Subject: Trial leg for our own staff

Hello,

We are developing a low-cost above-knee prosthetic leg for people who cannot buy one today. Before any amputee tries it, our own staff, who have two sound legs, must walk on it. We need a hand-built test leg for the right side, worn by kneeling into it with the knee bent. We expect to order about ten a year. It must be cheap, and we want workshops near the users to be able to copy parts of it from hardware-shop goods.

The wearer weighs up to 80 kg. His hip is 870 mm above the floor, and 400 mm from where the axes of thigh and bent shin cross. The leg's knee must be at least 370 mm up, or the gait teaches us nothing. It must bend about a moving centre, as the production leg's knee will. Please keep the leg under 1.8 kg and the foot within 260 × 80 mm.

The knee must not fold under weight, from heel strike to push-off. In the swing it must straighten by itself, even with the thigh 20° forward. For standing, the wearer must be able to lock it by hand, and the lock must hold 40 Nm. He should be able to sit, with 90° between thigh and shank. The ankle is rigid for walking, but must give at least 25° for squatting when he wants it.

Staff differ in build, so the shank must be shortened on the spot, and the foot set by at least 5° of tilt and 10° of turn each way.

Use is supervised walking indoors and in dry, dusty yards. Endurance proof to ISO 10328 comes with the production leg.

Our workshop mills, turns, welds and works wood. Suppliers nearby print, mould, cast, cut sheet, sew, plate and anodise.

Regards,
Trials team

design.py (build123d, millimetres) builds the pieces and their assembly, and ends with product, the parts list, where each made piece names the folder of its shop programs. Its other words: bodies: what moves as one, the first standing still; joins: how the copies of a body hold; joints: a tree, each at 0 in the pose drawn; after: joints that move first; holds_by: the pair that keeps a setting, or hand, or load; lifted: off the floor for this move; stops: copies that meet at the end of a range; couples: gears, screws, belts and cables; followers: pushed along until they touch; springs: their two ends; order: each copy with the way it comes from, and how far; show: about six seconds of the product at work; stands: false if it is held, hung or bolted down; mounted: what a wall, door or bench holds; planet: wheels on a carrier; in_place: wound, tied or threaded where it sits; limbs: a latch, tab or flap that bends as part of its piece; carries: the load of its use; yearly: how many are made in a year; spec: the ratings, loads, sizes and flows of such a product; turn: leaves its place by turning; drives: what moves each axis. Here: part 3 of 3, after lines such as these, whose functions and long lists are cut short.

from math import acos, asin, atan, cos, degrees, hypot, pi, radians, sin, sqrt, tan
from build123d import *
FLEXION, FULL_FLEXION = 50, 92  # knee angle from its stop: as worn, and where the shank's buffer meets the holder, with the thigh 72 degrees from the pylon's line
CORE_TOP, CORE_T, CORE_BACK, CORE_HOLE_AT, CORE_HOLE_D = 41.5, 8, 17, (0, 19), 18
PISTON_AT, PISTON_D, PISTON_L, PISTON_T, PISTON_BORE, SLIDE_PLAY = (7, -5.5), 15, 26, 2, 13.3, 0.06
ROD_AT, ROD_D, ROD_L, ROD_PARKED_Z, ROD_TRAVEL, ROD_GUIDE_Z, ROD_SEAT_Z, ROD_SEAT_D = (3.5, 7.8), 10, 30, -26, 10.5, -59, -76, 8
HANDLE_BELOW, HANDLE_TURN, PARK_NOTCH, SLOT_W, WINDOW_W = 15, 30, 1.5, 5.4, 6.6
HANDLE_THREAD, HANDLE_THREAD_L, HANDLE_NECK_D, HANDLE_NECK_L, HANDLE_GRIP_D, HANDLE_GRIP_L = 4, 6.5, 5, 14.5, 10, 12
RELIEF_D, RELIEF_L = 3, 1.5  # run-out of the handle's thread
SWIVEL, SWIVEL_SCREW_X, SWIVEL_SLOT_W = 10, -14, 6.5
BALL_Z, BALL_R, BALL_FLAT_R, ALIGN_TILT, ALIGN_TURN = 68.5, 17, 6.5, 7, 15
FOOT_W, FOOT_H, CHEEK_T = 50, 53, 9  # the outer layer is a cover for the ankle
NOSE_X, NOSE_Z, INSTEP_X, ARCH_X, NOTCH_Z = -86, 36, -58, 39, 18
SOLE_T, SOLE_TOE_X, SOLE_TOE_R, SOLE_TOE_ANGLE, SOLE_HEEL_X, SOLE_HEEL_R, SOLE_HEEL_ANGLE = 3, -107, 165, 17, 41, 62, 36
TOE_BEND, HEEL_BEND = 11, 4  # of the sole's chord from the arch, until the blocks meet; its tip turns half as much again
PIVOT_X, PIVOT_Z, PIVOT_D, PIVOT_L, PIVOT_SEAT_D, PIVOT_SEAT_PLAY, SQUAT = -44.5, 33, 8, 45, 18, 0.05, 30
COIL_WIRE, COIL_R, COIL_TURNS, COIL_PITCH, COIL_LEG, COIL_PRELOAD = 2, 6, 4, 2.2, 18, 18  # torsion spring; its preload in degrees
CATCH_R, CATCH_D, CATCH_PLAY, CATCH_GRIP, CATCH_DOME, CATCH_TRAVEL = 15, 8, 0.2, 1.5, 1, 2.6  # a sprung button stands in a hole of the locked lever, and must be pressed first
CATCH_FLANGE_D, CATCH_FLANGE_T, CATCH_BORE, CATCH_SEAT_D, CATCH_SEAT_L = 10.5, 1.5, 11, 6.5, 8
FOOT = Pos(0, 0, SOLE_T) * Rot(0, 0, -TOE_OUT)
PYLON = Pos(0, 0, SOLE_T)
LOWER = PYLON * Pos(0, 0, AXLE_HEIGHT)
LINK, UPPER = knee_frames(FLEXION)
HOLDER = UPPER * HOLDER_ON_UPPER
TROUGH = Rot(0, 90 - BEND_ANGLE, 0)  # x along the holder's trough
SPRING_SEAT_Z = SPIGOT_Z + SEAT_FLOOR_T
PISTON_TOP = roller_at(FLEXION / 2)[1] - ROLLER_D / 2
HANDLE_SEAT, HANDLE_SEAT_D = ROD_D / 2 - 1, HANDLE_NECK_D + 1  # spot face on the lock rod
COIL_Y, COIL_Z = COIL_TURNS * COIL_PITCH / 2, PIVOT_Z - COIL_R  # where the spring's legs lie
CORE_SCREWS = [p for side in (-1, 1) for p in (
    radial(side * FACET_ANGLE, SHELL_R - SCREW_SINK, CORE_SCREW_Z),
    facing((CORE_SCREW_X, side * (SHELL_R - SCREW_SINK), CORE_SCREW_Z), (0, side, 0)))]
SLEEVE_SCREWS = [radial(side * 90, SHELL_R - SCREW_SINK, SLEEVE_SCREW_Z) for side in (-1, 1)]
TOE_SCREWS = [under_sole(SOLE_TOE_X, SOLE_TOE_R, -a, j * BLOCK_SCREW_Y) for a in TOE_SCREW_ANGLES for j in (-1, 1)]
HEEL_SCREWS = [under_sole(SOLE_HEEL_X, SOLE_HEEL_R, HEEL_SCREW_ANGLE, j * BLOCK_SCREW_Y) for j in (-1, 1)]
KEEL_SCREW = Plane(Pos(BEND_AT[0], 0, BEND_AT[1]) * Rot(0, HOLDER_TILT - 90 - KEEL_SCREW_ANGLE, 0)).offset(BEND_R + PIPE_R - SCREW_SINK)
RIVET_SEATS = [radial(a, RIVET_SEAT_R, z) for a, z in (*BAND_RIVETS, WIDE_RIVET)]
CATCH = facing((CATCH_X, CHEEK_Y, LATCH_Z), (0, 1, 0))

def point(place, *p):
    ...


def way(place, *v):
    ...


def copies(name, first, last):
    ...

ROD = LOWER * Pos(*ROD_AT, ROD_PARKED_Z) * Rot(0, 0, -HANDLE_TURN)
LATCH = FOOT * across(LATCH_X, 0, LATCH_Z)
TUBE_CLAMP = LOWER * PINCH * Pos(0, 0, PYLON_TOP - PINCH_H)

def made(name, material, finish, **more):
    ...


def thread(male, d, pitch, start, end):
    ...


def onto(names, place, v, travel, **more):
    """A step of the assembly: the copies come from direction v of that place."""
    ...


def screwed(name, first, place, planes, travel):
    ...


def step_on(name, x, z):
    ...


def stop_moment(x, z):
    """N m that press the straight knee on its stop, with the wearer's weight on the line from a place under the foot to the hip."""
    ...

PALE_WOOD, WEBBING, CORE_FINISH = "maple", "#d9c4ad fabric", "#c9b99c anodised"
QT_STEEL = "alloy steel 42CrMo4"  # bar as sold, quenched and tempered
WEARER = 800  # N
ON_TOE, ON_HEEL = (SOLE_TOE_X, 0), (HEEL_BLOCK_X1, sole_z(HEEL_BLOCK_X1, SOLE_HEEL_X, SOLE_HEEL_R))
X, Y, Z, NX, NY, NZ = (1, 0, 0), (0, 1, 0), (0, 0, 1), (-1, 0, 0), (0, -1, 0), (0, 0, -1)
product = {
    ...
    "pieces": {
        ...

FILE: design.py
        **made("Lock rod", QT_STEEL, "blackened steel", threads=thread(False, HANDLE_THREAD, 0.7, (0, HANDLE_SEAT, -HANDLE_BELOW), (0, -ROD_D / 2, -HANDLE_BELOW))),
        **made("Lock handle", "aluminium 6061-T6", "aluminium", threads=thread(True, HANDLE_THREAD, 0.7, (0, 0, -RELIEF_L), (0, 0, -HANDLE_THREAD_L))),
        **made("Lock spring", "spring steel", "spring steel"),
        **made("Pylon collar", "beech", "beech"),
        **made("Pylon", "aluminium 6061-T6", "black anodised"),
        **made("Tube clamp", "aluminium 7075-T6", "black anodised"),
        **made("Ankle plug", "aluminium 6061-T6", "black anodised"),
        **made("Cup washer", "steel C45", "blackened steel"),
        **made("Convex washer", "steel C45", "blackened steel"),
        **made("Ankle knuckle", "aluminium 6061-T6", "aluminium"),
        **made("Ankle spring", "spring steel", "spring steel"),
        **made("Axle seat", "aluminium 6061-T6", "aluminium"),
        **made("Ankle block", "pine", PALE_WOOD),
        **made("Foot block", "maple", PALE_WOOD),
        **made("Foot cheek", "maple", PALE_WOOD),
        **made("Buffer", "rubber", "black rubber"),
        **made("Lock shaft", "stainless steel 303", "stainless steel"),
        **made("Lock lever", "stainless steel 304", "stainless steel"),
        **made("Catch button", "aluminium 6061-T6", "aluminium"),
        **made("Catch spring", "spring steel", "spring steel"),
        **made("Sole", "PP", "#b99a88 plastic"),
        **made("Toe block", "maple", PALE_WOOD),
        **made("Heel block", "maple", PALE_WOOD),
        "Hook tape": {"bought": "sew-on hook tape, 20 wide, cut to 78", "material": "fabric", "finish": WEBBING, "grams": 0.5},
        "Loop tape": {"bought": "sew-on loop tape, 20 wide, cut to 132", "material": "fabric", "finish": WEBBING, "grams": 0.8},
        "Rivet": {"bought": "RIVET 4x6", "finish": "aluminium"},
        "Band washer": {"bought": "large or penny washer ISO7093 M4, 12 x 1, zinc steel", "material": "mild steel", "finish": "zinc steel", "grams": 0.77},
        "Wide washer": {"bought": "large or penny washer M5, 20 x 1.2, black steel", "material": "mild steel", "finish": "blackened steel", "grams": 2.75},
        "Holder screw": {"bought": "ROD M6x28 8.8", "finish": "blackened steel"},
        "Keel screw": {"bought": "ISO10642 M4x10", "finish": "blackened steel"},
        "Lock nut": {"bought": "ISO7040 M6"},
        "Swivel stud": {"bought": "ROD M6x40 8.8", "finish": "blackened steel"},
        "Swivel screw": {"bought": "ISO7380 M6x12", "finish": "zinc steel"},
        "Swivel washer": {"bought": "ISO7089 M6"},
        "Stop pin": {"bought": "ISO2338 4x12"},
        "Shell screw": {"bought": "ISO10642 M3x10", "finish": "zinc steel"},
        "Tie screw": {"bought": "ISO4762 M3x40 with locking patch"},
        "Clamp screw": {"bought": "ISO4762 M5x16", "finish": "blackened steel"},
        "Roller pin": {"bought": "hardened dowel pin 6 m6 x 24, steel, ISO 8734", "material": "hardened steel", "finish": "hardened steel", "grams": 5.33},
        "Knee bush": {"bought": "flanged composite bush 10 x 12 x 9, flange 18", "material": "mild steel strip with sintered bronze and PTFE lining", "finish": "tin-plated steel", "grams": 3.39},
        "Bush": {"bought": "flanged plain bush 8 x 10 x 10, flange 15, plastic", "material": "filled pa6 with solid lubricant", "finish": "dark grey plastic", "grams": 0.55},
        "Axle washer": {"bought": "large or penny washer ISO7093 M5, 15 x 1.2, zinc steel", "material": "mild steel", "finish": "zinc steel", "grams": 1.46},
        "Axle screw": {"bought": "ISO7380 M5x10"},
        "Foot bolt": {"bought": "ISO4762 M10x40 12.9 with locking patch"},
        "Spring washer": {"bought": "spring lock washer M10, DIN 7980, square section, 10.2 x 16 x 2.5", "material": "zinc steel", "finish": "zinc steel", "grams": 1.96},
        "Ankle screw": {"bought": "ISO10642 M3x20", "finish": "zinc steel"},
        "Ankle axle": {"bought": "ISO2338 8x45"},
        "Wood dowel": {"bought": "plain beech dowel, 10 x 30", "material": "beech", "finish": "beech", "grams": 1.57},
        "Lever washer": {"bought": "large or penny washer ISO7093 M3, 9 x 0.8, zinc steel", "material": "mild steel", "finish": "zinc steel", "grams": 0.35},
        "Lever screw": {"bought": "ISO7380 M3x8"},
        "Foot screw": {"bought": "WOOD 3.5x20"},
        "Heel screw": {"bought": "WOOD 3x12"},
    },
    "bodies": {
        "thigh": ["Holder-1", "Holder plate-1", "Bracket-1", "Swivel stud-1", "Lock nut-3"],
        "upper knee": ["Upper core-1", "Upper shell-1", "Swivel screw-1", "Swivel washer-1", "Stop pad-1", *copies("Shell screw", 1, 4), "Knee axle-1", "Axle washer-1", "Axle screw-1"],
        "link": ["Knee link-1", *copies("Knee bush", 1, 4), "Roller pin-1", "Assist roller-1"],
        "shank": ["Lower core-1", "Lower shell-1", "Knee axle-2", "Axle washer-2", "Axle screw-2", "Stop pad-2", "Knee buffer-1", "Assist spring-1", "Seat screw-1", "Lock spring-1", "Shell screw-5", "Shell screw-6",
                  "Pylon-1", "Tube clamp-1", "Clamp screw-1", "Pylon collar-1", "Ankle plug-1", "Foot bolt-1", "Spring washer-1", "Cup washer-1"],
        "piston": ["Assist piston-1"],
        "knee lock": ["Lock rod-1", "Lock handle-1", "Tie screw-1"],
        "ankle": ["Ankle knuckle-1", "Convex washer-1", "Bush-1", "Bush-2", "Ankle spring-1", "Ankle block-1", "Ankle screw-1", "Ankle screw-2"],
        "foot": ["Foot block-1", "Foot cheek-1", "Wood dowel-1", "Wood dowel-2", "Axle seat-1", "Axle seat-2", "Ankle axle-1", "Stop pin-1", "Stop pin-2", "Catch spring-1", "Buffer-1", "Buffer-2",
                 "Sole-1", "Toe block-1", "Heel block-1", *copies("Foot screw", 1, 11), "Heel screw-1", "Heel screw-2"],
        "ankle lock": ["Lock shaft-1", "Lock lever-1", "Lever washer-1", "Lever screw-1"],
        "detent": ["Catch button-1"],
    },
    "joins": [
        ["Strap-1", "Anchor band-1", "sew"], ["Hook tape-1", "Anchor band-1", "sew"], ["Loop tape-1", "Strap-1", "sew"],  # only the strap's start is sewn; its tail closes with the tapes
        *[[pad, "Holder-1", "glue"] for pad in ("Thigh pad-1", "Shin pad-1", "Knee pad-1")],
        ["Buffer-1", "Foot block-1", "glue"], ["Buffer-2", "Foot block-1", "glue"], ["Knee buffer-1", "Lower core-1", "glue"],
        ["Wood dowel-1", "Foot block-1", "glue"], ["Wood dowel-2", "Foot block-1", "glue"],
        ["Tube clamp-1", "Pylon-1", "clamp"], ["Pylon-1", "Lower core-1", "clamp"],
        # Epoxy:
        ["Holder plate-1", "Holder-1", "glue"], ["Pylon-1", "Ankle plug-1", "glue"], ["Pylon collar-1", "Ankle plug-1", "glue"], ["Stop pad-1", "Upper core-1", "glue"], ["Stop pad-2", "Lower core-1", "glue"],
        ["Axle seat-1", "Foot block-1", "glue"], ["Axle seat-2", "Foot cheek-1", "glue"], ["Ankle axle-1", "Axle seat-1", "glue"],
        ["Stop pin-1", "Foot cheek-1", "press"], ["Stop pin-2", "Foot cheek-1", "press"], ["Roller pin-1", "Knee link-1", "press"],
        *[[bush, "Knee link-1", "press"] for bush in copies("Knee bush", 1, 4)], ["Bush-1", "Ankle knuckle-1", "press"], ["Bush-2", "Ankle knuckle-1", "press"],
        # Threadlock on the screws that walking shakes and that fitting leaves alone:
        ["Axle screw-1", "Knee axle-1", "glue"], ["Axle screw-2", "Knee axle-2", "glue"], ["Lever screw-1", "Lock shaft-1", "glue"], ["Lock handle-1", "Lock rod-1", "glue"],
        *[[stud_copy, "Holder plate-1", "glue"] for stud_copy in ("Swivel stud-1", "Holder screw-1", "Holder screw-2")],
    ],
    # The teeth of the two cores roll on each other, so each knee axle takes half of the knee's angle.
    "joints": [
        {"name": "upper adapter", "type": "hinge", "on": "thigh", "moves": "upper knee", "at": point(UPPER, 0, 0, CORE_TOP), "axis": way(UPPER, *Z),
         "range": [-SWIVEL, SWIVEL], "lifted": True, "holds_by": ["Upper core-1", "Bracket-1"]},
        {"name": "knee", "type": "hinge", "on": "upper knee", "moves": "link", "at": point(UPPER, 0, 0, 0), "axis": NY, "range": [-FLEXION / 2, (FULL_FLEXION - FLEXION) / 2], "lifted": True, "holds_by": "load"},
        {"name": "knee lower axle", "type": "hinge", "on": "link", "moves": "shank", "at": point(LOWER, 0, 0, 0), "axis": NY},
        {"name": "swing assist", "type": "slide", "on": "shank", "moves": "piston", "at": point(LOWER, *PISTON_AT, PISTON_TOP), "axis": Z, "range": [-2, 5]},
        # The knee lock is walked on and holds 40 N m; the tie screw is set so that its wedge just touches the unloaded link.
        {"name": "knee lock", "type": "turn-slide", "on": "shank", "moves": "knee lock", "at": point(ROD, 0, 0, 0), "axis": Z,
         "range": {"turn": [0, HANDLE_TURN], "slide": [-PARK_NOTCH, ROD_TRAVEL]}, "after": {"knee": -FLEXION / 2, "knee lock.turn": HANDLE_TURN, "knee lock.slide": -PARK_NOTCH},
         "holds_by": ["Lock handle-1", "Lower shell-1"]},
        {"name": "lower adapter", "type": "ball", "on": "shank", "moves": "ankle", "at": point(FOOT, 0, 0, BALL_Z), "axis": Z,
         "range": {"tilt": [-ALIGN_TILT, ALIGN_TILT], "lean": [-ALIGN_TILT, ALIGN_TILT], "turn": [-ALIGN_TURN, ALIGN_TURN]}, "lifted": True, "holds_by": ["Cup washer-1", "Convex washer-1"]},
        {"name": "ankle", "type": "hinge", "on": "ankle", "moves": "foot", "at": point(FOOT, PIVOT_X, 0, PIVOT_Z), "axis": way(FOOT, *Y), "range": [0, SQUAT], "lifted": True,
         "after": {"detent": -CATCH_TRAVEL, "ankle lock": 90}, "holds_by": ["Lock shaft-1", "Ankle knuckle-1"]},
        {"name": "ankle lock", "type": "hinge", "on": "foot", "moves": "ankle lock", "at": point(LATCH, 0, 0, 0), "axis": way(FOOT, *NY), "range": [0, 90],
         "after": {"detent": -CATCH_TRAVEL}, "holds_by": ["Catch button-1", "Lock lever-1"]},
        {"name": "detent", "type": "slide", "on": "foot", "moves": "detent", "at": point(FOOT, *CATCH.origin), "axis": way(FOOT, *Y), "range": [-CATCH_TRAVEL, 0]},
    ],
    "couples": [{"follows": "knee lower axle", "drive": "knee", "ratio": 1, "between": ["Lower core-1", "Upper core-1"], "planet": True}],
    "followers": [{"joint": "swing assist", "between": ["Assist piston-1", "Assist roller-1"], "toward": 1}],
    "stops": [
        *[{"joint": "knee", "at": -FLEXION / 2, "between": ["Knee link-1", pad]} for pad in copies("Stop pad", 1, 2)],
        {"joint": "knee", "at": (FULL_FLEXION - FLEXION) / 2, "between": ["Knee buffer-1", "Holder-1"]},
        {"joint": "knee lock.slide", "at": ROD_TRAVEL, "between": ["Tie screw-1", "Lower core-1"]},
        *[{"joint": "upper adapter", "at": a, "between": ["Swivel screw-1", "Bracket-1"]} for a in (-SWIVEL, SWIVEL)],
        {"joint": "ankle", "at": 0, "between": ["Ankle knuckle-1", "Buffer-1"]},
        {"joint": "ankle", "at": SQUAT, "between": ["Ankle knuckle-1", "Foot block-1"]},
        {"joint": "toe", "at": TOE_BEND, "between": ["Toe block-1", "Foot block-1"]},
        {"joint": "heel", "at": HEEL_BEND, "between": ["Heel block-1", "Buffer-2"]},
        {"joint": "ankle lock", "at": 0, "between": ["Lock lever-1", "Stop pin-1"]},
        {"joint": "ankle lock", "at": 90, "between": ["Lock lever-1", "Stop pin-2"]},
        {"joint": "detent", "at": 0, "between": ["Catch button-1", "Foot cheek-1"]},
        {"joint": "detent", "at": -CATCH_TRAVEL, "between": ["Catch button-1", "Foot block-1"]},
    ],
    "limbs": [
        {"name": "toe", "of": "Sole-1", "box": [[-2 * FOOT_W + SOLE_TOE_X, -FOOT_W, -FOOT_H], [-ARCH_X, FOOT_W, FOOT_H]], "at": point(FOOT, -ARCH_X, 0, -SOLE_T / 2), "axis": way(FOOT, *Y), "range": [0, TOE_BEND],
         "with": ["Toe block-1", *copies("Foot screw", 8, 11)]},
        {"name": "heel", "of": "Sole-1", "box": [[ARCH_X, -FOOT_W, -FOOT_H], [ARCH_X + FOOT_W, FOOT_W, FOOT_H]], "at": point(FOOT, ARCH_X, 0, -SOLE_T / 2), "axis": way(FOOT, *NY), "range": [0, HEEL_BEND],
         "with": ["Heel block-1", "Heel screw-1", "Heel screw-2"]},
    ],
    "springs": [
        {"copy": "Assist spring-1", "from": ["shank", point(LOWER, *PISTON_AT, SPRING_SEAT_Z)], "to": ["piston", point(LOWER, *PISTON_AT, PISTON_TOP - PISTON_T)]},
        {"copy": "Lock spring-1", "from": ["shank", point(LOWER, *ROD_AT, ROD_SEAT_Z)], "to": ["knee lock", point(ROD, 0, 0, -ROD_L)]},
        {"copy": "Catch spring-1", "from": ["foot", point(FOOT, *CATCH.offset(-CATCH_SEAT_L).origin)], "to": ["detent", point(FOOT, *CATCH.offset(CATCH_TRAVEL).origin)]},
        {"copy": "Ankle spring-1", "from": ["ankle", point(FOOT, PIVOT_X + COIL_LEG, COIL_Y, COIL_Z)], "to": ["foot", point(FOOT, PIVOT_X - COIL_LEG, -COIL_Y, COIL_Z)]},
    ],
    "order": [
        {"put": ["Lower core-1"]}, onto(["Stop pad-2", "Lock spring-1", "Assist piston-1"], LOWER, Z, 105), onto("Lock rod-1", LOWER, Z, 90), onto("Tie screw-1", LOWER, NZ, 50),
        onto("Lower shell-1", LOWER, Z, 100), onto("Knee buffer-1", LOWER, X, 15), onto("Lock handle-1", ROD, Y, 30),
        {"group": "link", "steps": [
            {"put": ["Knee link-1"]}, onto(["Knee bush-1", "Knee bush-3"], LINK, NY, 15), onto(["Knee bush-2", "Knee bush-4"], LINK, Y, 15), onto("Roller pin-1", LINK, Y, 30), onto("Assist roller-1", LINK, NY, 20)]},
        onto("@link", LINK, Z, 55), onto("Knee axle-2", LOWER, NY, 55), onto("Axle washer-2", LOWER, Y, 10), onto("Axle screw-2", LOWER, Y, 15),
        {"group": "upper knee", "steps": [
            {"put": ["Upper core-1"]}, onto("Stop pad-1", UPPER, NZ, 40), onto("Upper shell-1", UPPER, NX, 50), *screwed("Shell screw", 1, UPPER, CORE_SCREWS, 15)]},
        onto("@upper knee", LINK, Z, 50), onto("Knee axle-1", UPPER, NY, 55), onto("Axle washer-1", UPPER, Y, 10), onto("Axle screw-1", UPPER, Y, 15),
        onto("Assist spring-1", LOWER, NZ, 75), onto("Seat screw-1", LOWER, NZ, 30),
        {"group": "tube", "steps": [
            {"put": ["Pylon-1"]}, onto("Ankle plug-1", PYLON, NZ, 40), onto("Pylon collar-1", PYLON, NZ, 40), onto("Tube clamp-1", PYLON, Z, 15), onto("Clamp screw-1", TUBE_CLAMP, Y, 25)]},
        onto("@tube", PYLON, NZ, 45), *screwed("Shell screw", 5, LOWER, SLEEVE_SCREWS, 15),
        {"group": "ankle", "steps": [
            {"put": ["Ankle knuckle-1"]}, onto("Bush-1", FOOT, NY, 15), onto("Bush-2", FOOT, Y, 15), onto("Ankle block-1", FOOT, Z, 15),
            onto(["Ankle screw-1", "Ankle screw-2"], FOOT, Z, 25)]},
        onto("@ankle", FOOT, NZ, 30), onto("Convex washer-1", FOOT, NZ, 50), onto("Cup washer-1", FOOT, NZ, 50), onto("Spring washer-1", FOOT, NZ, 40), onto("Foot bolt-1", FOOT, NZ, 75),
        onto("Ankle spring-1", FOOT, NX, 30),
        {"group": "foot", "steps": [
            {"put": ["Foot block-1"]}, onto("Buffer-1", FOOT, Z, 40), onto("Buffer-2", FOOT, NZ, 25), onto(["Axle seat-1", "Wood dowel-1", "Wood dowel-2"], FOOT, Y, 50), onto("Ankle axle-1", FOOT, Y, 50)]},
        onto("@foot", FOOT, NY, 55), onto(["Lock shaft-1", "Catch spring-1"], FOOT, Y, 55),
        {"group": "cheek", "steps": [
            {"put": ["Foot cheek-1"]}, onto(["Stop pin-1", "Stop pin-2"], FOOT, Y, 15), onto(["Axle seat-2", "Catch button-1"], FOOT, NY, 15)]},
        onto("@cheek", FOOT, Y, 20), onto(copies("Foot screw", 1, 3), FOOT, Y, 25),
        onto("Lock lever-1", FOOT, Y, 10), onto("Lever washer-1", FOOT, Y, 10), onto("Lever screw-1", FOOT, Y, 15),
        {"group": "sole", "steps": [
            {"put": ["Sole-1"]}, onto(["Toe block-1", "Heel block-1"], FOOT, Z, 20),
            *screwed("Foot screw", 8, FOOT, TOE_SCREWS, 25), *screwed("Heel screw", 1, FOOT, HEEL_SCREWS, 15)]},
        onto("@sole", FOOT, NZ, 40), onto(copies("Foot screw", 4, 7), FOOT, NZ, 25),
        {"group": "holder", "steps": [
            {"put": ["Holder-1"]}, {"put": ["Anchor band-1"], "in_place": "wound"},
            *screwed("Band washer", 1, HOLDER, RIVET_SEATS[:-1], 10), onto("Wide washer-1", HOLDER, RIVET_SEATS[-1].z_dir, 10), *screwed("Rivet", 1, HOLDER, RIVET_SEATS, 15),
            onto("Holder plate-1", UPPER, X, 80), onto("Keel screw-1", UPPER, KEEL_SCREW.z_dir, 15), onto(["Holder screw-1", "Holder screw-2"], UPPER, NX, 35), onto("Knee pad-1", UPPER, X, 60),
            onto("Thigh pad-1", HOLDER, X, 60), onto("Shin pad-1", HOLDER * TROUGH, Z, 60), onto("Hook tape-1", HOLDER, NX, 10), {"put": ["Loop tape-1"], "in_place": "wound"}, {"put": ["Strap-1"], "in_place": "wound"}]},
        onto("@holder", UPPER, X, 45), onto("Bracket-1", UPPER, NX, 50), onto(["Lock nut-1", "Lock nut-2"], UPPER, NX, 20),
        onto("Swivel stud-1", UPPER, Z, 45), onto("Lock nut-3", UPPER, Z, 55), onto("Swivel washer-1", UPPER, Z, 10), onto("Swivel screw-1", UPPER, Z, 25),
    ],
    "show": [
        {"move": {"knee": (FULL_FLEXION - FLEXION) / 2, "toe": TOE_BEND}, "seconds": 0.9},
        {"move": {"knee": -FLEXION / 2, "toe": 0, "heel": HEEL_BEND}, "seconds": 0.9},
        {"move": {"knee lock.slide": -PARK_NOTCH, "heel": 0}, "seconds": 0.2},
        {"move": {"knee lock.turn": HANDLE_TURN}, "seconds": 0.2},
        {"move": {"knee lock.slide": ROD_TRAVEL}, "seconds": 0.3},
        {"move": {"knee lock.slide": -PARK_NOTCH}, "seconds": 0.3},
        {"move": {"knee lock.turn": 0}, "seconds": 0.2},
        {"move": {"knee lock.slide": 0, "detent": -CATCH_TRAVEL}, "seconds": 0.2},
        {"move": {"ankle lock": 90}, "seconds": 0.4},
        {"move": {"knee": (FULL_FLEXION - FLEXION) / 2, "ankle": SQUAT}, "seconds": 1.3},
        {"move": {"knee": 0, "ankle": 0}, "seconds": 1.1},
        {"move": {"ankle lock": 0}, "seconds": 0.4},
        {"move": {"detent": 0}, "seconds": 0.1},
    ],
    "drives": [],  # no motor, cable or board: the wearer's hip and weight move every axis
    "carries": [{"on": ["Foot block-1"], "newtons": WEARER, "way": Z}],
    "spec": {"grams": 1600,
             # From heel to toe the wearer's weight presses the straight knee on its stop, most at push-off.
             "loads": [step_on("Toe block-1", *ON_TOE), step_on("Heel block-1", *ON_HEEL), {"joint": "knee", "newton_metres": stop_moment(*ON_TOE)}]},
    "stands": False,
    "mounted": ["Holder-1"],  # nothing is bolted down: the strap holds it to the wearer's thigh
}
